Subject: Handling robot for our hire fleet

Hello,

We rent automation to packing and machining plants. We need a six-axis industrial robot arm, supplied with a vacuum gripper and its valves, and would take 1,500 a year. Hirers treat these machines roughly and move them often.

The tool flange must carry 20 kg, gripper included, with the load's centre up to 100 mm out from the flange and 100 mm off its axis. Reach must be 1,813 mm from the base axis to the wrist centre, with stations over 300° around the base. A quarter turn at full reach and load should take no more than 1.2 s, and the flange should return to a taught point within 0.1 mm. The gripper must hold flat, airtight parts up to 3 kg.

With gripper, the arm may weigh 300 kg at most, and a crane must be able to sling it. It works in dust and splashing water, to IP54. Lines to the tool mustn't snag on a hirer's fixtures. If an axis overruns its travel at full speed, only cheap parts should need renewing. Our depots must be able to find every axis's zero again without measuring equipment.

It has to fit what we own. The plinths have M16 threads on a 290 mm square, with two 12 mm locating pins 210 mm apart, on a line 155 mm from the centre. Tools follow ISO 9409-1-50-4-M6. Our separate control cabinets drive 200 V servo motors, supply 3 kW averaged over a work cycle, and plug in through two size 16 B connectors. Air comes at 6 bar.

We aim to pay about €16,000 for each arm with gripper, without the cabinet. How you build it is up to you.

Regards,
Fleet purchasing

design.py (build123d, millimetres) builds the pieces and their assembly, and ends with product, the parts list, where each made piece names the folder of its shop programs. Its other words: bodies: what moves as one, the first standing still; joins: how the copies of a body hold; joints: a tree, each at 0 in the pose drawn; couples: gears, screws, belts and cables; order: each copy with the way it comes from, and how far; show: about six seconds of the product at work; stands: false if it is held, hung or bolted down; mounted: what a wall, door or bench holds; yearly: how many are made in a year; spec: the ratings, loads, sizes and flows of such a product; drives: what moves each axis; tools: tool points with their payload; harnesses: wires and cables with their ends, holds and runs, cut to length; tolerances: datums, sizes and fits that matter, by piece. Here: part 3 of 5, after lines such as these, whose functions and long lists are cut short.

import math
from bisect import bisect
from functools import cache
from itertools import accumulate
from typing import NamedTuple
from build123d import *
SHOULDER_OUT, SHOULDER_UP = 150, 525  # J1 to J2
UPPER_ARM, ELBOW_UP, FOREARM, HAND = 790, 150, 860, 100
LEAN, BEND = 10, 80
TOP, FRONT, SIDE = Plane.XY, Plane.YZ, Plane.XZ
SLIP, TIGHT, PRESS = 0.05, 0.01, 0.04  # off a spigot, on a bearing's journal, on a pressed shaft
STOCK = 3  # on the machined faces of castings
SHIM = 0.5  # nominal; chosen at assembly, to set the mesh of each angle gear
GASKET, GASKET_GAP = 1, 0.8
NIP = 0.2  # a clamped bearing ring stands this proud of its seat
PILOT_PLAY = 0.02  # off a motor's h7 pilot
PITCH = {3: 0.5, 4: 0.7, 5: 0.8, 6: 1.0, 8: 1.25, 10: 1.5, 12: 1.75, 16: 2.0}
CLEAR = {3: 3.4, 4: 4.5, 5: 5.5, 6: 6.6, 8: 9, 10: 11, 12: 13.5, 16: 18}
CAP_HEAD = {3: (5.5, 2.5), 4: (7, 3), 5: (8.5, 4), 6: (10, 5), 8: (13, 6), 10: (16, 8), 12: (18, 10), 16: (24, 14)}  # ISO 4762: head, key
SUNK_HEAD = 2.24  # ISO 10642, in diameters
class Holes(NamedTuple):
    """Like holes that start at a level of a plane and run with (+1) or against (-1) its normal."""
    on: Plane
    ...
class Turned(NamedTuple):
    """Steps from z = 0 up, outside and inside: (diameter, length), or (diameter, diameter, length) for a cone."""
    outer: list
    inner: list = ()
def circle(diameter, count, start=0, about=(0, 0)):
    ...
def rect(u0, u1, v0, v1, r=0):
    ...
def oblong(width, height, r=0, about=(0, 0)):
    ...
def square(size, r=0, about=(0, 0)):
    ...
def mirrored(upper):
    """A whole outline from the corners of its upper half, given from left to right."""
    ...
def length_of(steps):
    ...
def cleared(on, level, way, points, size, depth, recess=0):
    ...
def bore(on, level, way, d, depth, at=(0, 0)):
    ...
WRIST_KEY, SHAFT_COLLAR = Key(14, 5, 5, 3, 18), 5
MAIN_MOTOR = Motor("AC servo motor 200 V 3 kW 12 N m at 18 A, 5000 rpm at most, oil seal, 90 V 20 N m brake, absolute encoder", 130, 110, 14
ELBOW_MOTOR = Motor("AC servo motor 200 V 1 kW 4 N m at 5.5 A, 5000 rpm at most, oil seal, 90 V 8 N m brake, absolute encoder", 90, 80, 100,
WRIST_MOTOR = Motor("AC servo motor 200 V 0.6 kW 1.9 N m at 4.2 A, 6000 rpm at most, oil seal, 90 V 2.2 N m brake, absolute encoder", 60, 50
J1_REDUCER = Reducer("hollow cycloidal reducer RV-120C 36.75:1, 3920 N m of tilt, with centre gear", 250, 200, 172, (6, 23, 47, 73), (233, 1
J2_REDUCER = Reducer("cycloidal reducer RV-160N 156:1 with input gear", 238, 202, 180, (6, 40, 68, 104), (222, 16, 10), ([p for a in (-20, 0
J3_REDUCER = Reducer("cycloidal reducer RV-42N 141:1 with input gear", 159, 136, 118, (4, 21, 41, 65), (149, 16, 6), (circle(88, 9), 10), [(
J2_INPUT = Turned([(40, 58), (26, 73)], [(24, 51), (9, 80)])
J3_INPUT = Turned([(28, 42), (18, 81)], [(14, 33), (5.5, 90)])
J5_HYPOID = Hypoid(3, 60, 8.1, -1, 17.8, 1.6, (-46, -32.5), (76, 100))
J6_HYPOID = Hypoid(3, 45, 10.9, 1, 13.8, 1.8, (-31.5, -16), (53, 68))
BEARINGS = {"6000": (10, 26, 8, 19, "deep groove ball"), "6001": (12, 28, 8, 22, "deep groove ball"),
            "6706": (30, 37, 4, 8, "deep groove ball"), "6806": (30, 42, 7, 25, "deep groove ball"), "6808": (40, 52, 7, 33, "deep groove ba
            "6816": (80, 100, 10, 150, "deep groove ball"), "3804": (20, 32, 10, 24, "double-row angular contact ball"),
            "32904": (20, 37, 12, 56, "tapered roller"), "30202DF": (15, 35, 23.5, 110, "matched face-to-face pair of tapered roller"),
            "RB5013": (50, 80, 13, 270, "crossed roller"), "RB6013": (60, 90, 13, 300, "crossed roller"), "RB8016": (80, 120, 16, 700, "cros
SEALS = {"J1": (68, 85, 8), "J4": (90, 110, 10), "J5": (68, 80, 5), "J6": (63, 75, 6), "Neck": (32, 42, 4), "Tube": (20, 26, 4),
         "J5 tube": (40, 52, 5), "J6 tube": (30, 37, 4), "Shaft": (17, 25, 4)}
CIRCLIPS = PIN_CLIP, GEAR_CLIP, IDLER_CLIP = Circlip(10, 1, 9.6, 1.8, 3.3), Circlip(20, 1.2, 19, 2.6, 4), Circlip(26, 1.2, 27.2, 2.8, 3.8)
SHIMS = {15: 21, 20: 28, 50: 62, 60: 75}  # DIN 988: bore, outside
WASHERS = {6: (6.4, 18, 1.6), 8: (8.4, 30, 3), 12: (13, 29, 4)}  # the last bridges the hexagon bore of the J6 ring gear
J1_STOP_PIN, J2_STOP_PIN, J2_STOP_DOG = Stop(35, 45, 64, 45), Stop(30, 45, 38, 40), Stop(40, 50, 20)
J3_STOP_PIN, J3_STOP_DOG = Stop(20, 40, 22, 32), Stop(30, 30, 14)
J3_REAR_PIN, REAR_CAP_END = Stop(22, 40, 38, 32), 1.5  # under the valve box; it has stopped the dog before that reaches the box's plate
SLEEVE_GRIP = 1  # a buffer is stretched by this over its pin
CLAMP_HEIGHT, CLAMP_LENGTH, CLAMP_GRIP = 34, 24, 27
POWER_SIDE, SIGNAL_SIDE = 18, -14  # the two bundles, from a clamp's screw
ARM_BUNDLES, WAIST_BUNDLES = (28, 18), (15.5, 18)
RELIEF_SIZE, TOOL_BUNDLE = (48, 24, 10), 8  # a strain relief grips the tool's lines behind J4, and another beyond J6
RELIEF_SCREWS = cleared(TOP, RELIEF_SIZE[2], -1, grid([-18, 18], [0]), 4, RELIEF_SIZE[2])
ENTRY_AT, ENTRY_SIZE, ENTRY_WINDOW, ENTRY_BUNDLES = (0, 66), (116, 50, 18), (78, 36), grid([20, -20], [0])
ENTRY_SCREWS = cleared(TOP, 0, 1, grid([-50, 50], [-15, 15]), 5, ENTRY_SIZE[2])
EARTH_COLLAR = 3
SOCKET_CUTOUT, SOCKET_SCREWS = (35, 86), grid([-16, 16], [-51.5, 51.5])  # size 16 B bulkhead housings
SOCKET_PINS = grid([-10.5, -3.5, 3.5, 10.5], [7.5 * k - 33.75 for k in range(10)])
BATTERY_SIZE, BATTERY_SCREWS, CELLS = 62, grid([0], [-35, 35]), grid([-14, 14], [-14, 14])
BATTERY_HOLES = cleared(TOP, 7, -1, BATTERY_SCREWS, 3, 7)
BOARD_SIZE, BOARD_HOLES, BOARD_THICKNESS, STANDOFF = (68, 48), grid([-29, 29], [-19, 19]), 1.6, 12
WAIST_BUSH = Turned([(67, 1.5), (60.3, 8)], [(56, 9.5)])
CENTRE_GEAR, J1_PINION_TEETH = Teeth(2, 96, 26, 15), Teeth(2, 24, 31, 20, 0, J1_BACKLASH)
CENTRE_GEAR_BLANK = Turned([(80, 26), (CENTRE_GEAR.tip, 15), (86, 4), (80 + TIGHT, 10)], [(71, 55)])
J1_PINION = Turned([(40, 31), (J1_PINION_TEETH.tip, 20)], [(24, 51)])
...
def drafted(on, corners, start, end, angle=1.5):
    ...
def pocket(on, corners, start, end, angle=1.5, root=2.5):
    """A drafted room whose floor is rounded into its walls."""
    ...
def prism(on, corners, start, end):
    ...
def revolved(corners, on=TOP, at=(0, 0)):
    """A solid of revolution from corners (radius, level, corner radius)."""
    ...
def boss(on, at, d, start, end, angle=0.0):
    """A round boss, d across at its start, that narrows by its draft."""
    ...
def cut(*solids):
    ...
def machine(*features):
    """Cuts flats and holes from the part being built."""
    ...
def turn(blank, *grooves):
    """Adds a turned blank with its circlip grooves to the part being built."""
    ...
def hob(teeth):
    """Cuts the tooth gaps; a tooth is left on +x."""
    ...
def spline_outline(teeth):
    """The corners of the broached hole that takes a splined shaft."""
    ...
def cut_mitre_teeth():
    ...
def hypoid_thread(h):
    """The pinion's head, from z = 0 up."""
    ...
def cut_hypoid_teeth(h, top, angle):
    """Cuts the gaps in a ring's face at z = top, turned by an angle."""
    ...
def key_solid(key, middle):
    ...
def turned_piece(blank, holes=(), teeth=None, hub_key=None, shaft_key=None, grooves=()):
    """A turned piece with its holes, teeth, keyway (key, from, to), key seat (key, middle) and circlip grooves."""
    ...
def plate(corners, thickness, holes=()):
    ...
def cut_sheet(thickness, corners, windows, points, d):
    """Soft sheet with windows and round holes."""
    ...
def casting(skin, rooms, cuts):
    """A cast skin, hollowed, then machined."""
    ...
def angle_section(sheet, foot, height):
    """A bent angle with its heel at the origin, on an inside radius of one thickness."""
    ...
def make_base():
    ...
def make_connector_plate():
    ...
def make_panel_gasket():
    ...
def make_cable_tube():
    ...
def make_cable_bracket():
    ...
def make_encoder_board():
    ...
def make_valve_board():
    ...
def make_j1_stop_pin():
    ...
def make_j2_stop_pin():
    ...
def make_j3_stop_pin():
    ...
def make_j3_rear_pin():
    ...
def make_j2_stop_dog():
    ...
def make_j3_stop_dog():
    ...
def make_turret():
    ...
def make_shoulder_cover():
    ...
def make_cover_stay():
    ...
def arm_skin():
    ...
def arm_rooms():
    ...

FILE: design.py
def make_upper_arm():
    return casting(arm_skin(), arm_rooms(), ARM_CUTS + DOG_PILOTS)


# ================================================================ elbow
def head_section(row, less=0):
    x, half, top, bottom, r = row
    return x, inset([(-half, bottom, r), (half, bottom, r), (half, top, half - 2), (-half, top, half - 2)], less)


@cache
def elbow_skin():
    with BuildPart() as skin:
        add(prism(SIDE, NECK_SIDE, 0, 120))
        add(prism(TOP, [(*p, 0) for p in NECK_PLAN], -250, 0), mode=Mode.INTERSECT)
        fillet([e for e in skin.edges() if e.center().X < MOTOR_FACE and abs(e.tangent_at(0.5).Y) < 0.5], 9)
        add(drafted(FRONT, head_section(HEAD_ROWS[0])[1], HEAD_JOINT + STOCK, MOTOR_FACE - 2))
        add(prism(SIDE, PAD_SIDE, 0, 120) & prism(TOP, [(*p, 0) for p in PAD_PLAN], -250, 0))
        add(boss(SIDE, *J3_BUFFER.points, 41, 90, J3_BUFFER.level + STOCK, 6))
        add(drafted(FRONT, rect(-89, -63, -ELBOW_UP - 10, -ELBOW_UP + 10, 3), -70, -J3_ZERO - 8))  # lug of the mastering bore
        for z in (-122, -188):  # ribs behind the motor wall
            add(lofted(FRONT, (MOTOR_FACE, rect(-40, 80, z - 6, z + 6, 3)), (90, rect(-38, -24, z - 4, z + 4, 3))))
    return skin.part


@cache
def elbow_rooms():
    neck = [(-51, -226, 6), (-36, -226, 6), (-36, -76, 12), (-85, -76, 12), (-85, -122, 8), (-71, -132, 6), (-71, -158, 6), (-85, -168, 8), (-85, -200, 8), (-51, -200, 6)]
    with BuildPart() as core:
        add(boss(SIDE, ELBOW_AT, 106, 10, J3_FACE - 20 - STOCK))
        add(boss(SIDE, ELBOW_AT, 44, 50, 110))
    with BuildPart() as hollow:
        add(drafted(FRONT, neck, HEAD_JOINT + STOCK, 110, 2.5))
        add(prism(SIDE, [(32, -227, 3), (116, -229, 5), (116, -74, 5), (64, -75, 4), (64, -106, 10), (78, -134, 40), (78, -178, 50), (54, -206, 50), (32, -220, 3)], 39, 81))
        cut(boss(SIDE, J3_BUFFER.points[0], 48, 90, 52, 5))
    return [core.part, hollow.part]


def make_elbow_housing():
    return casting(elbow_skin(), elbow_rooms(), ELBOW_CUTS)


@cache
def head_skin():
    with BuildPart() as skin:
        add(lofted(FRONT, *map(head_section, HEAD_ROWS[:2])))
        add(lofted(FRONT, *map(head_section, HEAD_ROWS[1:]), smooth=True))
        add(drafted(FRONT, rect(-16, 16, -152, -90, 8), 225, NOSE_CLAMP.level + STOCK, 3))  # pads of the hose clamps
        add(drafted(FRONT, rect(95, 117, -92, -46, 5), HEAD_JOINT - STOCK, 184, 2))
    return skin.part


@cache
def head_rooms():
    rows = [(HEAD_JOINT - STOCK, 110, 109, -238, 28), (HEAD_CREASE - 2, 107, 106, -200, 52), (HEAD_FLOOR - 2, 83, 82, -138, 61)]
    with BuildPart() as room:
        add(lofted(FRONT, *(head_section(row, HEAD_WALL) for row in rows)))
        cut(*(boss(FRONT, at, 18, HEAD_JOINT - 5, HEAD_FLOOR, -3) for at in HEAD_SCREWS + HEAD_DOWELS[:1]), boss(FRONT, HEAD_DOWELS[1], 16, HEAD_JOINT - 5, HEAD_FLOOR, -3))
        cut(boss(FRONT, (-100, HEAD_VENT.points[0][1]), 18, HEAD_JOINT - 5, HEAD_FLOOR, -3))
        cut(boss(FRONT, (106, SIDE_CLAMP.points[0][1]), 12, HEAD_JOINT - 5, HEAD_FLOOR, -3))  # keeps the hose clamp's thread out of the grease
        cut(*(drafted(FRONT, rect(y - 13 - 20 * (z > -200), y + 13, z - 13 - 25 * (z < -200), z + 13, 12), HEAD_JOINT - 5, HEAD_FLOOR, -1.5) for y, z in BELLY_SCREWS.points))
        cut(*(FRONT * (BRIDGE_PLACE * boss(TOP, (8, v), 30, BRIDGE_X + BRIDGE_THICKNESS - 2, HEAD_FLOOR, -2)) for v in (-38, 38)))
    return [room.part, boss(FRONT, (0, 0), 111, HEAD_FLOOR - 4, HEAD_NOSE + STOCK, 13)]


def make_gear_head():
    return casting(head_skin(), head_rooms(), [*HEAD_CUTS, HEAD_MARK])


# ================================================================ forearm
@cache
def forearm_skin():
    side = -FOREARM_SIDE - 2
    with BuildPart() as skin:
        rows = [(FOREARM_START - 8, *FOREARM_ROWS[0][1:]), *FOREARM_ROWS[1:-1], (FOREARM_END + 4, *FOREARM_ROWS[-1][1:])]
        add(lofted(FRONT, *((x, mirrored([(side, half, 0), (far, half - 5, r)])) for x, half, far, r in rows), smooth=True))
        plan = [(FOREARM_START - 5, side - 1, 0), (FOREARM_END, side - 1, 0), (FOREARM_END - 2, -16, 3), (TROUGH_END + 1, 10, 6), (TROUGH_END - 1, 70, 0), (FOREARM_START - 2, 70, 0)]
        add(prism(TOP, plan, -80, 80), mode=Mode.INTERSECT)
        cut(pocket(SIDE, rect(TROUGH_END - 1, FOREARM_END + 22, -TONGUE_HALF - 2, TONGUE_HALF + 2, 9), -40, WEB_BACK, root=4))  # the conduit's way, between two ribs
        for holes in FOREARM_PORTS:
            add(boss(SIDE, holes.points[0], 26, holes.level + 6, holes.level - 1.5, 10))
    return skin.part


@cache
def forearm_rooms():
    side = -FOREARM_SIDE - 4
    with BuildPart() as room:
        add(lofted(FRONT, *((x, mirrored([(side, half - 7, 0), (far - 7, half - 12, r - 7)])) for x, half, far, r in FOREARM_ROWS), smooth=True))
        add(prism(TOP, [(FOREARM_START + 20, side + 1, 0), (TROUGH_END - 12, side + 1, 0), (TROUGH_END - 15, 70, 0), (FOREARM_START + 23, 70, 0)], -80, 80), mode=Mode.INTERSECT)
        for x, z in CARRIER_PINS.points:  # seats of the gear carrier
            cut(drafted(SIDE, rect(x - 7, x + 7, *sorted((z - math.copysign(7, z), 2 * z)), 6.5), -side, -60, -1))
        cut(drafted(SIDE, rect(*BULKHEAD, -80, 80), -side, -70, -1))
    return [*room.solids(), pocket(SIDE, rect(TROUGH_END + 1, FOREARM_END + 20, -TONGUE_HALF, TONGUE_HALF, 9), -side, TONGUE_FACE + 2, 2)]


def make_forearm():
    return casting(forearm_skin(), forearm_rooms(), [*FOREARM_CUTS, FOREARM_MARK])


def side_cover_form(less):
    """The forearm cover's outside, or with `less` its inside, which is open toward the wrist."""
    (w0, *rim), (w1, *knee), (w2, *crown) = SIDE_COVER_ROWS
    rows = [(w0 - less, *rim, less), (w1 - less / 4, *knee, less), (w2 - less, *crown, less * 0.6)]
    if less:
        rows[1] = [a + INNER_KNEE * (b - a) for a, b in zip(*rows[1:])]
    front = lambda w: FOREARM_END - 2.5 - (w - w0) / 50 + 5 * less
    return lofted(SIDE, *((w, inset(mirrored([(back, high, 8), (front(w), low, 2)]), by)) for w, back, high, low, by in rows))


@cache
def side_cover_skin():
    with BuildPart() as skin:
        add(side_cover_form(0))
        for x, z in SIDE_COVER_SCREWS.points:  # notches for the screws' heads
            cut(drafted(SIDE, rect(x - 6, x + 6, *sorted((z - math.copysign(6, z), 1.5 * z)), 5.5), SIDE_COVER_SCREWS.level + 1.2, 125, -1.5))
    return skin.part


@cache
def side_cover_rooms():
    with BuildPart() as room:
        add(side_cover_form(SIDE_COVER_WALL))
        for x, z in SIDE_COVER_SCREWS.points:
            cut(drafted(SIDE, rect(x - 9 - 12 * (x < 320), x + 9, *sorted((z - math.copysign(9, z), 1.5 * z)), 8.5), 44, 125, -1))
        cut(drafted(SIDE, rect(*BULKHEAD, -80, 80), 44, 125, -1))
    return list(room.solids())


def make_forearm_cover():
    return casting(side_cover_skin(), side_cover_rooms(), SIDE_COVER_CUTS + SIDE_COVER_BORES)


# ================================================================ wrist
WRIST_OUTLINE = mirrored([(WRIST_BACK - 2.5, 52, 6), (-72, 48, 50), (-16, WRIST_HUB, WRIST_HUB - 1), (WRIST_HUB, WRIST_HUB, WRIST_HUB - 0.5)])


@cache
def wrist_skin():
    short, long = (rect(TONGUE_START - FOREARM, x - FOREARM, -TONGUE_HALF, TONGUE_HALF, 8) for x in TONGUE_RAMP)
    with BuildPart() as skin:
        add(drafted(SIDE, WRIST_OUTLINE, FOREARM_SIDE, WRIST_JOINT + 2, 1.2))
        add(drafted(SIDE, short, FOREARM_SIDE, TONGUE_TOP, 2))
        back = skin.edges().filter_by_position(Axis.X, WRIST_BACK - 3, WRIST_BACK)
        fillet(back.filter_by_position(Axis.Y, -TONGUE_TOP - 1, -FOREARM_SIDE - 1), TONGUE_ROOT)
        add(lofted(SIDE, (FOREARM_SIDE, long), (TONGUE_FACE - 2, inset(short, 0.7))))
    return skin.part


@cache
def wrist_rooms():
    hub = revolved([(0, FOREARM_SIDE - 5), (37, FOREARM_SIDE - 5), (38, 73), (55.2, 73, 2), (56.4, WRIST_JOINT + 4), (0, WRIST_JOINT + 4)], SIDE)
    return [hub, pocket(SIDE, rect(WRIST_BACK + 30, NEEDLE_X - 2, -35, 35, 5), WRIST_JOINT + 4, FOREARM_SIDE + 8)]


def make_wrist_arm():
    return casting(wrist_skin(), wrist_rooms(), [*WRIST_CUTS, WRIST_MARK])


@cache
def wrist_cover_skin():
    return lofted(SIDE, *((WRIST_JOINT + rise, inset(WRIST_OUTLINE, by)) for rise, by in ((-2, 1.2), (3, 1.6), (6.5, 5), (8, 12))))


@cache
def wrist_cover_rooms():
    return [pocket(SIDE, corners, WRIST_JOINT - 3, WRIST_JOINT + 3, 10) for corners in (square(56, 26), rect(WRIST_BACK + 30, -56, -32, 32, 8))]


def make_wrist_cover():
    return casting(wrist_cover_skin(), wrist_cover_rooms(), WRIST_COVER_CUTS)


def ridged_drum(on, radius, back, face, edge):
    """A drum with a rounded back edge; its ends fall away from x = 0, for draft."""
    fall = math.copysign(1.5, face - back)
    ends = prism(SIDE, [(x, z, 0) for x, z in ((-55, back + fall), (0, back), (55, back + fall), (55, face - fall), (0, face), (-55, face - fall))], -60, 60)
    return on * (revolved([(0, back - fall / 5), (radius, back - fall / 5, edge), (radius, face + fall), (0, face + fall)]) & ends)


@cache
def tilt_skin():
    with BuildPart() as skin:
        add(ridged_drum(TOP, TILT_RADIUS, TILT_TOP, -TILT_END - STOCK, 9))
        add(ridged_drum(SIDE, TILT_RADIUS - 1, 17.5, TRUNNION_FACE + STOCK, 5))
    return skin.part


@cache
def tilt_rooms():
    with BuildPart() as core:
        add(boss(TOP, (0, 0), 67, -26, -105))
        add(boss(SIDE, (0, 0), 66, 26, 72))
    return [core.part]


def make_tilt_housing():
    return casting(tilt_skin(), tilt_rooms(), [*TILT_CUTS, TILT_MARK])


# ================================================================ valve box
def box_room(seam, floor, far_wall=BOX_WALL):
    with BuildPart() as room:
        add(pocket(TOP, rect(BOX_X[0] + BOX_END_WALL, BOX_X[1] - BOX_END_WALL, BOX_Y[0] + BOX_WALL, BOX_Y[1] - far_wall, 5), seam, floor, 1))
        for x, y in BOX_POSTS:
            cut(drafted(TOP, square(24, 6, (x + math.copysign(6, x), y + math.copysign(6, y - sum(BOX_Y) / 2))), seam, floor, -1))
    return room.part

@cache
def box_skin():
    with BuildPart() as skin:
        for corners in (BOX_OUTLINE, *BOX_BANDS):
            add(drafted(TOP, corners, BOX_SEAM + 2, BOX_BOTTOM - 1.5, 1))
    return skin.part


@cache
def box_rooms():
    return [box_room(BOX_SEAM + 2, BOX_FLOOR + 1, GLAND_WALL)]


def make_valve_box():
    return casting(box_skin(), box_rooms(), BOX_CUTS)


@cache
def lid_skin():
    with BuildPart() as skin:
        add(drafted(TOP, BOX_OUTLINE, BOX_SEAM - 2, BOX_TOP, 1.5))
        fillet(skin.edges().group_by(Axis.Z)[-1], 3)
        add(drafted(TOP, inset(BOX_OUTLINE, -1), BOX_SEAM - 2, BOX_SEAM + 2.5, 3))  # bead along the seam
        add(drafted(TOP, LID_HOOD, BOX_SEAM - 2, BOX_SEAM + 3.5, 3))
        for corners in BOX_BANDS:
            add(drafted(TOP, corners, BOX_SEAM - 2, BOX_TOP - 3, 1.5))
    return skin.part


@cache
def lid_rooms():
    return [box_room(BOX_SEAM - 2, BOX_TOP - BOX_WALL)]


def make_lid_gasket():
    return cut_sheet(GASKET, *LID_GASKET)


def make_box_lid():
    return casting(lid_skin(), lid_rooms(), LID_CUTS)


# ================================================================ gears, shafts and rings
def make_j1_pinion():
    return turned_piece(J1_PINION, teeth=J1_PINION_TEETH, hub_key=(MAIN_MOTOR.key, 0, 51))


def make_j4_pinion():
    return turned_piece(J4_PINION, teeth=J4_PINION_TEETH, hub_key=(WRIST_KEY, 0, PINION_KEYWAY))


def make_j5_pinion():
    return turned_piece(J5_PINION, teeth=J5_PINION_TEETH, hub_key=(WRIST_KEY, 0, PINION_KEYWAY))


def make_j6_pinion():
    return turned_piece(J6_PINION, teeth=J6_PINION_TEETH, hub_key=(WRIST_KEY, 0, PINION_KEYWAY))


def make_lay_wheel():
    return turned_piece(LAY_WHEEL, [LAY_WHEEL_HOLES], teeth=LAY_WHEEL_TEETH, hub_key=(LAY_KEY, 0, length_of(LAY_WHEEL.inner)))


def make_lay_shaft():
    return turned_piece(LAY_SHAFT, teeth=LAY_SHAFT_TEETH, shaft_key=(LAY_KEY, KEY_AT))


def make_j4_wheel():
    return turned_piece(J4_WHEEL, J4_WHEEL_HOLES, J4_WHEEL_TEETH)


def make_j5_wheel():
    return turned_piece(J5_WHEEL, teeth=J5_WHEEL_TEETH, hub_key=(J5_TUBE_KEY, 0, length_of(J5_WHEEL.inner)))


def make_j6_wheel():
    return turned_piece(J6_WHEEL, teeth=J6_WHEEL_TEETH, hub_key=(J6_TUBE_KEY, 0, length_of(J6_WHEEL.inner)))


def make_j5_tube_shaft():
    return turned_piece(J5_TUBE, teeth=J5_TUBE_TEETH, shaft_key=(J5_TUBE_KEY, KEY_AT))


def make_j6_tube_shaft():
    return turned_piece(J6_TUBE, teeth=J6_TUBE_TEETH, shaft_key=(J6_TUBE_KEY, KEY_AT))


def make_idler():
    return turned_piece(IDLER, teeth=IDLER_TEETH, grooves=[IDLER_GROOVE])


def make_idler_pin():
    return turned_piece(IDLER_PIN, grooves=PIN_GROOVES)


def make_shaft_gear():
    with BuildPart() as gear:
        turn(SHAFT_GEAR, SHAFT_GEAR_GROOVE)
        extrude(Face(outline(spline_outline(SPLINE))), length_of(SHAFT_GEAR.outer), dir=(0, 0, 1), mode=Mode.SUBTRACT)
        hob(SHAFT_GEAR_TEETH)
    return gear.part


def socket_keyway(blank):
    return SHAFT_KEY, length_of(blank.outer) - SOCKET_KEYWAY, length_of(blank.outer)


def make_j5_drive_shaft():
    return turned_piece(J5_SHAFT, teeth=SPLINE, hub_key=socket_keyway(J5_SHAFT))


def make_j6_drive_shaft():
    return turned_piece(J6_SHAFT, teeth=SPLINE, hub_key=socket_keyway(J6_SHAFT))


def make_cross_shaft():
    with BuildPart() as shaft:
        turn(CROSS_SHAFT)
        with BuildSketch(TOP.offset(HEX_END)):
            Circle(HEX_FLATS)
            RegularPolygon(HEX_FLATS / 2 + TIGHT, 6, major_radius=False, mode=Mode.SUBTRACT)
        extrude(amount=-HEX_LENGTH, mode=Mode.SUBTRACT)
        cut_mitre_teeth()
    return shaft.part


def make_bearing_spacer():
    return turned_piece(SPACER)


def make_mitre_wheel():
    with BuildPart() as wheel:
        turn(MITRE_WHEEL)
        machine(MITRE_SCREWS, MITRE_PINS)
        cut_mitre_teeth()
    return wheel.part


def make_spindle():
    return turned_piece(SPINDLE, SPINDLE_HOLES)


def make_guide_tube():
    r, wall, length = GUIDE_TUBE[0] / 2, *GUIDE_TUBE[1:]
    with BuildPart() as tube:
        with BuildSketch(SIDE):
            Polygon((r - wall, 0), (r - GUIDE_TAIL[0], 0), (r, GUIDE_TAIL[1]), (r, length - GUIDE_NOSE[1]), (r - GUIDE_NOSE[0], length), (r - wall, length), align=None)
        revolve(axis=Axis.Z)
    return tube.part


def make_motor_adapter():
    return turned_piece(ADAPTER, ADAPTER_HOLES)


def make_trunnion():
    return turned_piece(TRUNNION, TRUNNION_HOLES)


def make_tool_flange():
    return turned_piece(FLANGE, [*FLANGE_HOLES, FLANGE_PINS, FLANGE_ZERO])


def make_j6_cap():
    return turned_piece(J6_CAP, [J6_CAP_SCREWS, J6_CAP_DOWEL, CAP_ZERO])


def clamp_ring(size, holes):
    with BuildPart() as ring:
        with BuildSketch():
            Circle(size[0] / 2)
            Circle(size[1] / 2, mode=Mode.SUBTRACT)
        extrude(amount=size[2])
        machine(holes)
    return ring.part


def make_j4_clamp_ring():
    return clamp_ring(J4_RING, J4_RING_SCREWS)


def make_j5_clamp_ring():
    return clamp_ring(J5_RING, J5_RING_SCREWS)


def make_thrust_plate():
    return plate(THRUST_PLATE, THRUST_THICKNESS, THRUST_CUTS)


def make_bearing_bridge():
    return plate(BRIDGE, BRIDGE_THICKNESS, BRIDGE_CUTS)


def make_bearing_keeper():
    return plate(BEARING_KEEPER, KEEPER_SHEET, [KEEPER_BORES, KEEPER_SCREWS])


def make_gear_carrier():
    return plate(CARRIER, CARRIER_THICKNESS, CARRIER_CUTS)


# ================================================================ gripper
def make_box_plate():
    return plate(inset(BOX_OUTLINE, 1), BOX_PLATE, [BOX_PLATE_HOLES])


def make_tool_adapter():
    return turned_piece(TOOL_ADAPTER, TOOL_ADAPTER_HOLES)


def make_head_plate():
    return plate(HEAD_PLATE, PLATE, HEAD_PLATE_HOLES)


def make_tool_post():
    return plate(square(POST_SIZE, 8), POST_LENGTH, [bore(TOP, 0, 1, POST_BORE, POST_LENGTH), *POST_TAPS, *POST_SIDE_TAPS])


def make_post_pad():
    return plate(POST_PAD, POST_PAD_SHEET, [POST_PAD_SCREWS])


def make_hose_angle():
    with BuildPart() as angle:
        add(prism(SIDE, angle_section(ANGLE_SHEET, ANGLE_FOOT, ANGLE_HEIGHT), -ANGLE_WIDTH / 2, ANGLE_WIDTH / 2))
        machine(ANGLE_SCREWS, *ANGLE_HOLES)
    return angle.part


def make_foot_plate():
    return plate(FOOT_PLATE, PLATE, FOOT_PLATE_HOLES)


def make_cup_plate():
    return plate(CUP_PLATE, CUP_PLATE_SHEET, [CUP_PLATE_SCREWS, CUPS, EJECTOR_SCREWS])


# ================================================================ bought parts
def rod(d, start, end, at=(0, 0)):
    return boss(TOP, at, d, start, end)


def hexagon(flats, start, end):
    return prism(TOP, [(*p, 0) for p in circle(flats / math.cos(math.pi / 6), 6)], start, end)


def bought(solids, hollows=(), holes=()):
    with BuildPart() as part:
        add(list(solids))
        cut(*hollows)
        machine(*holes)
    return part.part


def screw(standard, size, length):
    head, key = CAP_HEAD[size]
    shank = [(0, -length), (size * 0.38, -length), (size / 2, min(size * 0.12, 0.6) - length)]
    if standard == "ISO10642":
        return bought([revolved(shank + [(size / 2, size * (1 - SUNK_HEAD) / 2), (size * SUNK_HEAD / 2, 0), (0, 0)])], [hexagon(key - 0.5, -size * 0.4, 0)])
    if standard == "ISO7380":
        return bought([revolved(shank + [(size / 2, 0), (size * 0.875, 0), (size * 0.875, size * 0.2, 0.8), (size * 0.42, size * 0.55), (0, size * 0.55)])], [hexagon(key - 1, size * 0.15, size)])
    return bought([revolved(shank + [(size / 2, 0), (head / 2, 0), (head / 2, size * 0.9), (head * 0.45, size), (0, size)])], [hexagon(key, size * 0.45, size)])


def groove(o_ring, level, way):
    """The room of an O-ring that is squeezed by a fifth."""
    middle, cord = (o_ring[0] + o_ring[1]) / 2, o_ring[1]
    return revolved([c[:2] for c in rect(middle - 0.65 * cord, middle + 0.65 * cord, level, level + way * 0.8 * cord)])


def bearing_ring(size, outer):
    inside, outside, width = size[:3]
    r = lambda share: (inside + share * (outside - inside)) / 2
    if outer:
        half = [(r(1), 0.3), (r(1) - 0.3, 0), (r(0.7), 0), (r(0.7), 0.3), (r(0.34), 0.3), (r(0.34), width / 4 - 0.03), (r(0.75) + 0.03, width / 4 - 0.03)]
    else:
        half = [(r(0), 0.3), (r(0) + 0.3, 0), (r(0.3), 0), (r(0.3), width / 4), (r(0.75), width / 4)]
    return bought([revolved(half + [(x, width - z) for x, z in half[::-1]])])


def lip_seal(size):
    shaft, outside, width = (size[0] / 2, size[1] / 2, size[2])
    wall = min(1.5, (outside - shaft) / 3)
    return bought([revolved([(shaft + 0.6, 0), (outside - 0.4, 0), (outside, 0.4), (outside, width - 0.4), (outside - 0.4, width), (outside - wall, width), (outside - wall, 1.5),
                             (shaft + wall + 0.5, 1.5), (shaft + wall, width - 0.5), (shaft, width - 1)])])


def motor_section(m):
    corner = (m.bolt_circle / 2 - CAP_HEAD[m.bolt][0] / 2 - 2) * math.sqrt(2) - m.flange / 2
    return mirrored([(-m.flange / 2, corner, 2), (-corner, m.flange / 2, 2), (corner, m.flange / 2, 2), (m.flange / 2, corner, 2)])


def motor_sockets(m):
    """The mouths of the power and encoder sockets, with z the way that the plug comes out."""
    if m is WRIST_MOTOR:
        return Location((-12, 0, -m.cap - 6), (180, 0, 0)), Location((15, 0, -m.cap - 6), (180, 0, 0))
    return Location((m.flange / 2 + m.socket * 0.6, 0, -80), (180, 0, 0)), Location((m.flange * 0.36 + 10, 0, 16 - m.cap), (0, 90, 0))


def motor_stator(m):
    solids = [prism(TOP, square(m.flange, m.flange / 12), -m.plate, 0), rod(m.pilot - PILOT_PLAY, 0, 3), prism(TOP, inset(motor_section(m), 0.5), -m.stator, -m.plate)]
    if m is not WRIST_MOTOR:
        x = motor_sockets(m)[0].position.X
        solids += [prism(FRONT, rect(-m.socket / 2, m.socket / 2, -40 - m.socket, -40, 4), m.flange / 2 - 2, x + m.socket / 2), rod(m.socket - 4, -80, -50, (x, 0))]
    return bought(solids, [rod(m.flange * 0.55, 10 - m.stator, -m.plate - 4), rod(m.key.shaft + 4, -m.stator, 3), groove(m.o_ring, 0, -1)], [motor_bolts(m)])


def motor_bolts(m):
    return cleared(TOP, -m.plate, 1, circle(m.bolt_circle, 4, 45), m.bolt, m.plate)


def motor_rotor(m):
    """Shaft, key, magnet core, brake disc and code disc."""
    return bought([rod(m.key.shaft - 0.02, 0, m.shaft), rod(m.key.shaft + 3.94, 12 - m.cap, SHAFT_COLLAR), key_solid(m.key, m.shaft - m.key.length / 2 - 3), rod(m.flange * 0.55 - 1.5, 10.1 - m.stator, -m.plate - 4.1),
                   rod(m.flange * 0.7, 6 - m.brake, 9 - m.brake), rod(m.flange * 0.5, 12 - m.cap, 13 - m.cap)], [rod(m.draw_bolt, m.shaft - 3 * m.draw_bolt, m.shaft)])


def motor_brake(m):
    return bought([prism(TOP, motor_section(m), -m.brake, -m.stator)], [rod(m.flange * 0.7 + 3, 5.7 - m.brake, 9.3 - m.brake), rod(m.key.shaft + 6, -m.brake, -m.stator)])


def motor_encoder(m):
    r = m.flange * (0.48 if m is WRIST_MOTOR else 0.37)
    power, signal = motor_sockets(m)
    solids = [revolved([(0, -m.brake), (r, -m.brake), (r - 1.5, -m.cap, 3), (0, -m.cap)]), signal * rod(14, -13 if m is not WRIST_MOTOR else -7, 0)]
    return bought(solids + [power * rod(m.socket - 2, -7, 0)] * (m is WRIST_MOTOR), [rod(m.flange * 0.5 + 6, 8 - m.cap, -m.brake)])


def main_bearings(r, play):
    return [rod(r.carrier + 8 + 2 * play, z - 4 - play, z + 4 + play) for z in (r.levels[0] + 8, r.levels[3] - 14)]


def case_bolts(r):
    return cleared(TOP, r.levels[1], 1, circle(*r.case_bolts[:2]), r.case_bolts[2], r.levels[2] - r.levels[1])


def web_of(r):
    return 6 * (r is J2_REDUCER)


def grease_ways(r):
    return Holes(TOP, 0, 1, circle(r.ways[0], 3), r.ways[1], r.levels[3])


def reducer_case(r):
    end = r.levels[3]
    return bought([rod(r.body - SLIP, r.levels[0], end - 6 + web_of(r)), rod(r.flange, *r.levels[1:3])], [rod(r.carrier + 0.5, 0, end - web_of(r) + 0.5), rod(r.bores[-1][0], 0, end), *main_bearings(r, 0.04), groove(r.o_rings[1], r.levels[2], -1)],
                  [case_bolts(r), grease_ways(r)])


def reducer_carrier(r):
    ends = list(accumulate(length for _, length in r.bores))
    points, size = r.carrier_bolts
    return bought([rod(r.carrier - SLIP, 0, r.levels[3] - web_of(r)), *main_bearings(r, 0)], [*(rod(d, end - length, end) for (d, length), end in zip(r.bores, ends)), groove(r.o_rings[0], 0, 1)],
                  [Holes(TOP, 0, 1, points, size, 2 * size), grease_ways(r)])


def j5_crown():
    with BuildPart() as ring:
        turn(J5_CROWN)
        machine(J5_CROWN_SCREWS, Holes(TOP, 0, 1, CROWN_PINS.points, CROWN_PINS.d, SHORT_DOWEL[1] - CROWN_PINS.depth - NIP + PIN_ROOM))
        cut_hypoid_teeth(J5_HYPOID, length_of(J5_CROWN.outer), BEND - 90 - SHAFT_TURNS[0] / J5_HYPOID.ratio)
    return ring.part


def j6_crown():
    with BuildPart() as ring:
        turn(J6_CROWN)
        cut(hexagon(HEX_FLATS, 0, HEX_LENGTH))
        cut_hypoid_teeth(J6_HYPOID, length_of(J6_CROWN.outer), BEND - SHAFT_TURNS[1] / J6_HYPOID.ratio)
    return ring.part


def hypoid_pinion(h, shank):
    with BuildPart() as pinion:
        turn(shank)
        cut(key_solid(SHAFT_KEY, KEY_AT))
        add(Pos(0, 0, h.thread[0] - PINION_X) * hypoid_thread(h))
    return pinion.part


def diamond_pin(d, length):
    """Its lower half is round; its head bears on two lands, at +y and -y."""
    shoulder, waist = math.sqrt((d - DIAMOND_PLAY) ** 2 - DIAMOND_LAND ** 2) / 2, d - 2 * DIAMOND_RELIEF
    apex = shoulder * waist / (waist - DIAMOND_LAND)
    with BuildPart() as pin:
        turn(Turned([(d + DIAMOND_GRIP, length / 2), (d - DIAMOND_PLAY, length / 2)]))
        with BuildSketch(TOP.offset(length)):
            Circle(d)
            Polygon((waist / 2, 0), (0, apex), (-waist / 2, 0), (0, -apex), align=None, mode=Mode.SUBTRACT)
        extrude(amount=-length / 2, mode=Mode.SUBTRACT)
    return pin.part


def lock_nut():
    return bought([turned_piece(PINION_NUT)], [Rot(0, 0, 90 * k) * prism(TOP, rect(10.5, 14, -2, 2), 0, 5) for k in range(4)])


def gland(blank):
    """A conduit gland with two spanner flats."""
    return bought([turned_piece(blank)], [prism(TOP, oblong(20, 4, 0, (0, y)), 0, 14) for y in (-16, 16)])


def twin_clamp(bundles):
    return bought([prism(SIDE, rect(-29, 37, 0, CLAMP_HEIGHT, 4), -CLAMP_LENGTH / 2, CLAMP_LENGTH / 2)], [boss(SIDE, (x, CLAMP_HEIGHT / 2), d, -20, 20) for x, d in zip((POWER_SIDE, SIGNAL_SIDE), bundles)], [cleared(TOP, CLAMP_GRIP, -1, [(0, 0)], 6, CLAMP_GRIP, 8)])


def cable_entry():
    return bought([prism(TOP, oblong(*ENTRY_SIZE[:2], 6), 0, ENTRY_SIZE[2])], [rod(d, 0, ENTRY_SIZE[2], at) for d, at in zip(WAIST_BUNDLES, ENTRY_BUNDLES)], [ENTRY_SCREWS])


def strain_relief():
    return bought([prism(TOP, oblong(*RELIEF_SIZE[:2], 8), 0, RELIEF_SIZE[2])], [rod(TOOL_BUNDLE, 0, RELIEF_SIZE[2]), rod(21.5, 0, 2.5)], [RELIEF_SCREWS])


def cable_gland(d):
    return bought([rod(12, -7, 6), hexagon(15, 0, 3.5), hexagon(15, 5.5, 12), revolved([(0, 12), (7.4, 12), (7.4, 18, 3.5), (0, 18)])], [rod(7.5, -7, 10), rod(d, 10, 18)])


def circlip(clip):
    """As it sits sprung on its groove's floor, with the gap between its lugs on +x."""
    floor = (clip.groove - clip.side * PRESS) / 2
    band, lugs = (revolved(rect(floor, floor + clip.side * width, 0, clip.thickness)) for width in (clip.band, clip.lug))
    eyes = [rod(1.5, 0, clip.thickness, (math.sqrt((floor + clip.side * clip.lug * 0.55) ** 2 - y ** 2), y)) for y in (-2.6, 2.6)]
    return bought([band, lugs & prism(TOP, rect(0, clip.d, -4.2, 4.2), 0, clip.thickness)], [prism(TOP, rect(0, clip.d, -1, 1), 0, clip.thickness), *eyes])


def hose_clip():
    d = ARM_BUNDLES[1]
    return bought([boss(SIDE, (POWER_SIDE, d / 2 + 3), d + 5, -8, 8), prism(TOP, rect(-8, POWER_SIDE, -7, 7, 3), 0, 2)], [boss(SIDE, (POWER_SIDE, d / 2 + 3), d, -9, 9), rod(CLEAR[6], 0, 2)])


def eye_bolt():
    return bought([rod(10, -17, 0), boss(TOP, (0, 0), 25, 0, 7, 25), Pos(0, 0, 23) * Rot(90, 0, 0) * Solid.make_torus(17.5, 5)])


def bulkhead_socket():
    w, h = (size / 2 for size in SOCKET_CUTOUT)
    return bought([prism(TOP, rect(-22, 22, -57, 57, 4), 0, 4), prism(TOP, rect(-w - 3, w + 3, -h - 3, h + 3, 5), 4, 28), prism(TOP, rect(-w, w, -h, h, 2), -18, 0)],
                  [prism(TOP, rect(-w, w, -h, h, 2), 14, 28)], [cleared(TOP, 4, -1, SOCKET_SCREWS, 4, 4), Holes(TOP, 14, -1, SOCKET_PINS, 2.5, 8)])


def battery_box(lid):
    ear = BATTERY_SCREWS[1][1] + 4
    if lid:
        return bought([prism(TOP, rect(-34, 34, -ear, ear, 5), 4, 7), prism(TOP, square(BATTERY_SIZE, 6), 4, 10)], holes=[BATTERY_HOLES])
    return bought([prism(TOP, square(BATTERY_SIZE, 6), -50, 4), prism(TOP, rect(-34, 34, -ear, ear, 5), 0, 4)], [rod(26.2, -46, 4, at) for at in CELLS], [BATTERY_HOLES])


def air_elbow():
    return bought([rod(12, -14, 0), hexagon(16, 0, 4), rod(14, 4, 20), boss(FRONT, (0, ELBOW_FITTING[1]), 13, 0, ELBOW_FITTING[0])], [rod(4, -14, ELBOW_FITTING[1] + 2), boss(FRONT, (0, ELBOW_FITTING[1]), 3.8, 0, ELBOW_FITTING[0])])


def valve_block():
    valves = [prism(TOP, oblong(38, 12, 1, (0, y)), 22, 36) for y in (-6.5, 6.5)]
    return bought([prism(TOP, oblong(70, 26, 3), 0, VALVE_SCREWS.level), prism(TOP, oblong(40, 26, 1), 0, 22), *valves, *(port * rod(10, -6, 0) for port in VALVE_PORTS)], [port * rod(4, -15, 0) for port in VALVE_PORTS], [VALVE_SCREWS])


def ejector():
    w, d, h = EJECTOR_SIZE
    ports = EJECTOR_SUPPLY + EJECTOR_VACUUM
    return bought([prism(TOP, rect(-w / 2, w / 2, -d / 2, d / 2, 3), -h, 0), *(rod(11, -h - 8, -h, at) for at in ports + [EJECTOR_SOCKET])], [rod(4, -h - 8, -h + 10, at) for at in ports] + [rod(4, -10, 0, (0, v)) for _, v in EJECTOR_SCREWS.points])


def suction_cup():
    return bought([rod(12, -CUP_STEM, 0), hexagon(16, 0, 4), revolved([(0, 4), (9, 4), (20, 11), (13, 17), (25, 27), (24, 27.5), (0, 18)])], [rod(4, -CUP_STEM, 20)])


def lamp():
    return bought([rod(22, -30, 0), revolved([(0, 0), (15, 0), (15, 3), (13, 3), (13, 15, 11), (0, 15)])])


# ================================================================ parts list
PIECES, SHAPES, PLACES, BODIES, JOINS = {}, {}, {}, {}, []
YELLOW, BLACK, GREY = "#f2cb05 paint", "#1b1b1d paint", "#b9bab6 paint"

# The A356 castings come from the foundry solution-treated and aged to T6; that step is not listed
CAST, PLATE_ALLOY, GEAR_STEEL, SHAFT_STEEL, SHEET_STEEL = "aluminium A356", "aluminium 6061-T6", "case-hardening steel 16MnCr5", "alloy steel 42CrMo4", "mild steel S235"


def made(material, finish, *makers):
    for maker in makers:
        folder = maker.__name__.removeprefix("make_")
        name = folder.replace("_", " ").capitalize()
        PIECES[name], SHAPES[name] = {"folder": folder, "material": material, "finish": finish}, maker


def buy(name, what, maker, *sizes, **facts):
    PIECES[name], SHAPES[name] = {"bought": what, **facts}, lambda: maker(*sizes)
    return name


def thread(male, d, start, end, at=(0, 0), pitch=0):
    return {"male": male, "d": d, "pitch": pitch or PITCH[d], "from": [*at, start], "to": [*at, end]}


made("ductile iron", BLACK, make_base)
made("ductile iron", YELLOW, make_turret)
made("ABS", "#f2cb05 plastic", make_shoulder_cover)
made(CAST, YELLOW, make_upper_arm, make_elbow_housing, make_gear_head, make_forearm, make_forearm_cover)
made(CAST, BLACK, make_wrist_arm, make_wrist_cover, make_tilt_housing)
made(CAST, GREY, make_valve_box, make_box_lid)
made(SHEET_STEEL, "zinc steel", make_connector_plate, make_cable_bracket, make_cover_stay)
made("structural steel S355", "blackened steel", make_j4_clamp_ring, make_j5_clamp_ring, make_j1_stop_pin, make_j2_stop_pin, make_j3_stop_pin)
made(SHEET_STEEL, BLACK, make_box_plate)
made(GEAR_STEEL, "steel", make_j1_pinion, make_j4_pinion, make_j5_pinion, make_j6_pinion, make_lay_wheel, make_lay_shaft, make_j4_wheel, make_j5_wheel, make_j6_wheel,
     make_j5_tube_shaft, make_j6_tube_shaft, make_idler, make_shaft_gear, make_cross_shaft, make_mitre_wheel)
made(SHAFT_STEEL, "blackened steel", make_spindle, make_j5_drive_shaft, make_j6_drive_shaft, make_idler_pin, make_trunnion, make_bearing_spacer, make_tool_flange)
made("steel C45", "blackened steel", make_cable_tube, make_j2_stop_dog, make_j3_stop_dog)
made(SHAFT_STEEL, "blackened steel", make_guide_tube)
made(PLATE_ALLOY, "aluminium", make_motor_adapter, make_bearing_bridge, make_gear_carrier, make_thrust_plate, make_cup_plate)
made(PLATE_ALLOY, BLACK, make_j6_cap, make_tool_adapter, make_head_plate, make_foot_plate)
made("aluminium 6063-T6", BLACK, make_tool_post)
made("rubber", "black rubber", make_panel_gasket, make_lid_gasket)
made("FR4", "green plastic", make_encoder_board, make_valve_board)
made("structural steel S355", "blackened steel", make_j3_rear_pin, make_bearing_keeper)
made(SHEET_STEEL, BLACK, make_hose_angle)
made(PLATE_ALLOY, BLACK, make_post_pad)

MOTOR_PARTS = (("stator", motor_stator, BLACK), ("rotor", motor_rotor, "steel"), ("brake", motor_brake, BLACK), ("encoder", motor_encoder, "#c8201e plastic"))
for label, m in (("Main", MAIN_MOTOR), ("Elbow", ELBOW_MOTOR), ("Wrist", WRIST_MOTOR)):
    for (part, maker, finish), grams in zip(MOTOR_PARTS, m.grams):
        buy(f"{label} motor {part}", m.name, maker, m, finish=finish, grams=grams)
    PIECES[f"{label} motor rotor"]["threads"] = [thread(False, m.draw_bolt, m.shaft, m.shaft - 3 * m.draw_bolt)]
for label, r in (("J1", J1_REDUCER), ("J2", J2_REDUCER), ("J3", J3_REDUCER)):
    buy(f"{label} reducer case", r.name, reducer_case, r, finish="blackened steel", grams=r.grams[0])
    buy(f"{label} reducer carrier", r.name, reducer_carrier, r, finish="steel", grams=r.grams[1], threads=[thread(False, r.carrier_bolts[1], 0, 2 * r.carrier_bolts[1], at) for at in r.carrier_bolts[0]])
buy("J1 centre gear", J1_REDUCER.name, turned_piece, CENTRE_GEAR_BLANK, (), CENTRE_GEAR, finish="steel", grams=J1_REDUCER.grams[2])
buy("J2 input gear", J2_REDUCER.name, turned_piece, J2_INPUT, (), None, (MAIN_MOTOR.key, 0, 50), finish="steel", grams=J2_REDUCER.grams[2])
buy("J3 input gear", J3_REDUCER.name, turned_piece, J3_INPUT, (), None, (ELBOW_MOTOR.key, 0, 32), finish="steel", grams=J3_REDUCER.grams[2])
for label, h, crown, shank, grams in (("J5", J5_HYPOID, j5_crown, J5_HYPOID_PINION, (330, 355)), ("J6", J6_HYPOID, j6_crown, J6_HYPOID_PINION, (235, 365))):  # cut and lapped by a gear maker
    what = f"hypoid reducer gear set {h.count}:{h.starts}, case-hardened and lapped ring gear and pinion shaft"
    buy(f"{label} hypoid ring", what, crown, finish="steel", grams=grams[0])
    buy(f"{label} hypoid pinion", what, hypoid_pinion, h, shank, finish="steel", grams=grams[1], threads=[thread(True, 15, TAIL, PAIR_X - PINION_X, pitch=1)])
for code, size in BEARINGS.items():
    for ring in ("inner", "outer"):
        buy(f"Bearing {code} {ring} ring", f"{size[4]} bearing {code} {size[0]}x{size[1]}x{size[2]}", bearing_ring, size, ring == "outer", finish="steel", grams=size[3] / 2)
for label, size in SEALS.items():
    buy(f"{label} lip seal", "radial shaft seal {}x{}x{} NBR".format(*size), lip_seal, size, finish="black rubber", material="rubber NBR")
for size, (inside, outside, thick) in WASHERS.items():
    buy(f"Washer M{size}", "hardened " * (size == 12) + f"large washer {inside}x{outside}x{thick}", turned_piece, Turned([(outside, thick)], [(inside, thick)]), finish="blackened steel", material="steel")
buy("Needle bearing", "drawn cup needle bearing HK1816 18x24x16", turned_piece, NEEDLE, finish="steel", grams=18)
buy("Pinion nut", "bearing lock nut KM2 M15x1", lock_nut, finish="steel", grams=10, threads=[thread(False, 15, 0, 5, pitch=1)])
buy("Cross shaft nut", "ISO4035 M12x1", lambda: bought([hexagon(18, 0, 6)], [rod(12, 0, 6)]))
buy("Guide bush", "sintered bronze bush 20x23x8", turned_piece, GUIDE_BUSH, finish="bronze", grams=6)
for label, pin in (("J1", J1_STOP_PIN), ("J2", J2_STOP_PIN), ("J3", J3_STOP_PIN)):
    buy(f"{label} stop buffer", f"urethane sleeve {pin.d - SLEEVE_GRIP}x{pin.sleeve}x{pin.out}, 90 Shore A", turned_piece, Turned([(pin.sleeve, pin.out)], [(pin.d - SLEEVE_GRIP, pin.out)]), finish="black plastic", material="TPU")
REAR_CAP = Turned([(J3_REAR_PIN.sleeve, J3_REAR_PIN.out + REAR_CAP_END)], [(J3_REAR_PIN.d - SLEEVE_GRIP, J3_REAR_PIN.out), (2, REAR_CAP_END)])
buy("J3 rear stop buffer", f"vented urethane cap {J3_REAR_PIN.d - SLEEVE_GRIP}x{J3_REAR_PIN.sleeve}x{length_of(REAR_CAP.outer)}, 90 Shore A", turned_piece, REAR_CAP, finish="#d9ae2b plastic", material="TPU")
buy("Cable entry", "split cable entry frame IP65 with a flat gasket and two multi-hole strain-relief inserts", cable_entry, finish="black plastic", grams=110)
buy("Waist bush", "ribbed edge-protecting bush for a 60 mm bore", turned_piece, WAIST_BUSH, finish="black plastic", material="TPE", grams=5)
buy("Grease plug", "screw plug DIN 908 M10x1 with sealing ring", lambda: bought([rod(10, -6, 0), rod(14, 0, 3)], [hexagon(5, -2, 3)]), finish="zinc steel", grams=7, threads=[thread(True, 10, 0, -6, pitch=1)])
buy("Lifting eye", "eye bolt DIN 580 M10", eye_bolt, finish="zinc steel", grams=110, threads=[thread(True, 10, 0, -17)])
buy("Dowel", "ISO2338 {}x{}".format(*DOWEL), turned_piece, Turned([DOWEL]))
buy("Short dowel", "ISO2338 {}x{}".format(*SHORT_DOWEL), turned_piece, Turned([SHORT_DOWEL]))
for label, size, grams in (("Diamond pin", DOWEL, 3), ("Short diamond pin", SHORT_DOWEL, 1.4)):
    buy(label, "hardened diamond locating pin {} x {}, press-in shank ground to p6".format(*size), diamond_pin, *size, finish="steel", grams=grams)
buy("Pull dowel", "dowel with extraction thread ISO 8735 {} m6 x {}".format(*PULL_DOWEL), turned_piece, Turned([(PULL_DOWEL[0] + TIGHT, PULL_DOWEL[1])], [(0, PULL_DOWEL[1] - 10), (4.2, 10)]), finish="steel", grams=10)
for inside, outside in SHIMS.items():
    buy(f"Shim {inside}", f"shim ring DIN 988 {inside}x{outside}x{SHIM}", lambda d, hole: bought([rod(d, 0, SHIM)], [rod(hole, 0, SHIM)]), outside, inside + 0.1, finish="steel", material="steel")
buy("Cover plug", "snap-in blanking plug 22 mm", lambda: bought([revolved([(0, 2), (14, 2, 1), (14, 0), (10.9, 0), (10.9, -3), (11.5, -3), (10.5, -7), (9.7, -7), (9.7, 0), (0, 0)])]), finish="light grey plastic", material="TPE", grams=2)
buy("Arm hose clamp", "two-part twin hose clamp, {} and {} mm".format(*ARM_BUNDLES), twin_clamp, ARM_BUNDLES, finish="black plastic", grams=40)
buy("Waist hose clamp", "two-part twin hose clamp, {} and {} mm".format(*WAIST_BUNDLES), twin_clamp, WAIST_BUNDLES, finish="black plastic", grams=40)
for name, blank in (("Tube gland", TUBE_GLAND), ("Neck gland", NECK_GLAND)):
    buy(name, f"swivel conduit gland NW {WRIST_CONDUIT} M25x1.5, {length_of(blank.outer):g} long", gland, blank, finish="black plastic", material="PA6", grams=20,
        threads=[thread(True, GLAND_THREAD[0], blank.outer[0][1], 0, pitch=GLAND_THREAD[1])])
buy("Edge bush", "ribbed edge-protecting bush for an 18 mm bore", turned_piece, EDGE_BUSH, finish="black plastic", material="TPE", grams=1)
buy("Core plug", "ribbed blanking plug 48 mm", lambda: bought([revolved([(0, -1), (27, -1), (27, 0), (24, 0), (24, 9), (22, 11), (20, 11), (20, 2), (0, 2)])]), finish="#f2cb05 plastic", material="TPE", grams=10)
buy("Hose clip", f"P-clip DIN 3016, {ARM_BUNDLES[1]} mm", hose_clip, finish="zinc steel", grams=14)
buy("Power socket", "heavy-duty bulkhead socket size 16 B, modular, 400 V: 8 contacts 40 A, 20 of 16 A, 12 of 10 A and PE, coded", bulkhead_socket, finish="grey paint", grams=260)
buy("Signal socket", "heavy-duty bulkhead socket size 16 B, 40 gold contacts 50 V 5 A, coded", bulkhead_socket, finish="grey paint", grams=240)
buy("Battery box", "panel battery box with four C cells, 6 V", battery_box, False, finish="black plastic", grams=70)
buy("Battery lid", "panel battery box with four C cells, 6 V", battery_box, True, finish="black plastic", grams=20)
buy("Battery cell", "panel battery box with four C cells, 6 V", turned_piece, Turned([(26, 48.5), (7, 1.5)]), finish="zinc steel", grams=68)
buy("Earth stud", "earth stud M6 with a hexagon collar", lambda: bought([rod(6, -6, 12), hexagon(12, 0, EARTH_COLLAR)]), finish="brass", grams=8, threads=[thread(True, 6, 0, -6), thread(True, 6, EARTH_COLLAR, 12)])
buy("Earth lock washer", "toothed lock washer DIN 6798 M6", turned_piece, Turned([(11, 1)], [(6.4, 1)]), finish="zinc steel", material="steel")
buy("Earth nut", "ISO4032 M6", lambda: bought([hexagon(10, 0, 5.2)], [rod(6, 0, 5.2)]))
buy("Air inlet", "bulkhead push-in union M12x1 for 6 mm tube", lambda: bought([rod(12, -14, 14), hexagon(17, 0, 5)], [rod(4, -14, 14)]), finish="chrome", grams=22, threads=[thread(True, 12, 0, -10, pitch=1)])
for name, tube in (("Supply elbow", 6), ("Tool elbow", 4)):
    buy(name, f"bulkhead push-in elbow M12x1 for {tube} mm tube", air_elbow, finish="chrome", grams=28, threads=[thread(True, 12, 0, -10, pitch=1)])
buy("Box vent", "breather and silencer M12x1", lambda: bought([rod(12, -8, 0), hexagon(16, 0, 5), rod(15, 5, 24)], [rod(6, -8, 20)]), finish="chrome", grams=16, threads=[thread(True, 12, 0, -8, pitch=1)])
buy("Standoff", "hexagon standoff M3x12, male and female", lambda: bought([hexagon(5.5, 0, STANDOFF), rod(3, -5, 0)], [rod(3, STANDOFF - 7, STANDOFF)]), finish="brass", grams=2, threads=[thread(True, 3, 0, -5), thread(False, 3, STANDOFF, STANDOFF - 7)])
for (label, d), seal in zip(BOX_CABLES.items(), ("seal for 3.5 to 7 mm", "reducing seal for 2 to 5 mm")):
    buy(f"{label} cable gland", f"cable gland M12x1.5 IP68 with sealing washer and {seal}", cable_gland, d, finish="light grey plastic", material="PA6", grams=4, threads=[thread(True, 12, 0, -7, pitch=BOX_GLANDS.pitch)])
buy("Strain relief", "split strain-relief clamp with a three-hole insert, 4, 4 and {Sensor} mm".format(**BOX_CABLES), strain_relief, finish="black plastic", grams=14)
buy("Taper plug", "taper screw plug DIN 906 M10x1", lambda: bought([rod(10, -8, 0)], [hexagon(5, -4, 0)]), finish="zinc steel", grams=4, threads=[thread(True, 10, 0, -8, pitch=1)])
for clip in CIRCLIPS:
    buy(f"Circlip {clip.d}", f"circlip DIN {471 if clip.side > 0 else 472} {clip.d}x{clip.thickness}", circlip, clip, finish="blackened steel", material="spring steel", flexible=True)
buy("Valve block", "manifold with two 2/2 solenoid valves 24 V 1 W, 7 bar", valve_block, finish="light grey plastic", grams=140)
buy("Pilot lamp", "LED pilot lamp 22 mm green 24 V 20 mA", lamp, finish="#7df0b0 plastic", grams=18, threads=[thread(True, 22, 0, -14, pitch=1)])
buy("Lamp nut", "ring nut M22x1", turned_piece, Turned([(27, 6)], [(22, 6)]), finish="black plastic", grams=2, threads=[thread(False, 22, 0, 6, pitch=1)])
buy("Vacuum ejector", "two-channel vacuum ejector with vacuum switch 24 V", ejector, finish="black plastic", grams=210, threads=[thread(False, 4, 0, -10, (0, v)) for _, v in EJECTOR_SCREWS.points])
buy("Suction cup", "bellows suction cup 50 mm on an M12x1 push-in stem", suction_cup, finish="dark grey plastic", grams=45, threads=[thread(True, 12, 0, -10, pitch=1)])

# ================================================================ assembly
# Cap screws are of grade 12.9. Screws and nuts go in with thread-locking compound, and pressed rings and gears with retaining compound; neither is listed as a join
# Flange sealant closes the machined joints of gear head, forearm, forearm cover, thrust plate, wrist cover, trunnion and J6 cap; its film isn't drawn
# Keys, dowels, lip seals and the pinion bearings' inner rings are "press" at their nominal size, and tight by their tolerances only
FLOOR = Location()
ARM = Location((SHOULDER_OUT, 0, SHOULDER_UP), (0, -LEAN, 0))
HEAD = Pos((ARM * Pos(0, 0, UPPER_ARM)).position) * Pos(0, 0, ELBOW_UP)
WRIST = HEAD * Pos(FOREARM, 0, 0)
TILT = WRIST * Rot(0, BEND - 90, 0)
FLIP = Rot(180, 0, 0)
J6_AXIS = TILT * FLIP
TOOL = J6_AXIS * Pos(0, 0, HAND)


def on(frame, plane, level, at=(0, 0), angle=0):
    return frame * plane.location * Pos(*at, level) * Rot(0, 0, angle)


def up(z):
    return Pos(0, 0, z)


def point(place, x=0, y=0, z=0):
    return [round(v, 3) for v in (place * Pos(x, y, z)).position]


def way(place, x=0, y=0, z=1):
    return [round(v, 6) for v in (place * Pos(x, y, z)).position - place.position]


def copy(name, place, body, *joins):
    """Places one more copy; joins are (other copy, kind)."""
    PLACES.setdefault(name, []).append(place)
    label = f"{name}-{len(PLACES[name])}"
    BODIES.setdefault(body, []).append(label)
    JOINS.extend([label, *join] for join in joins)
    return label
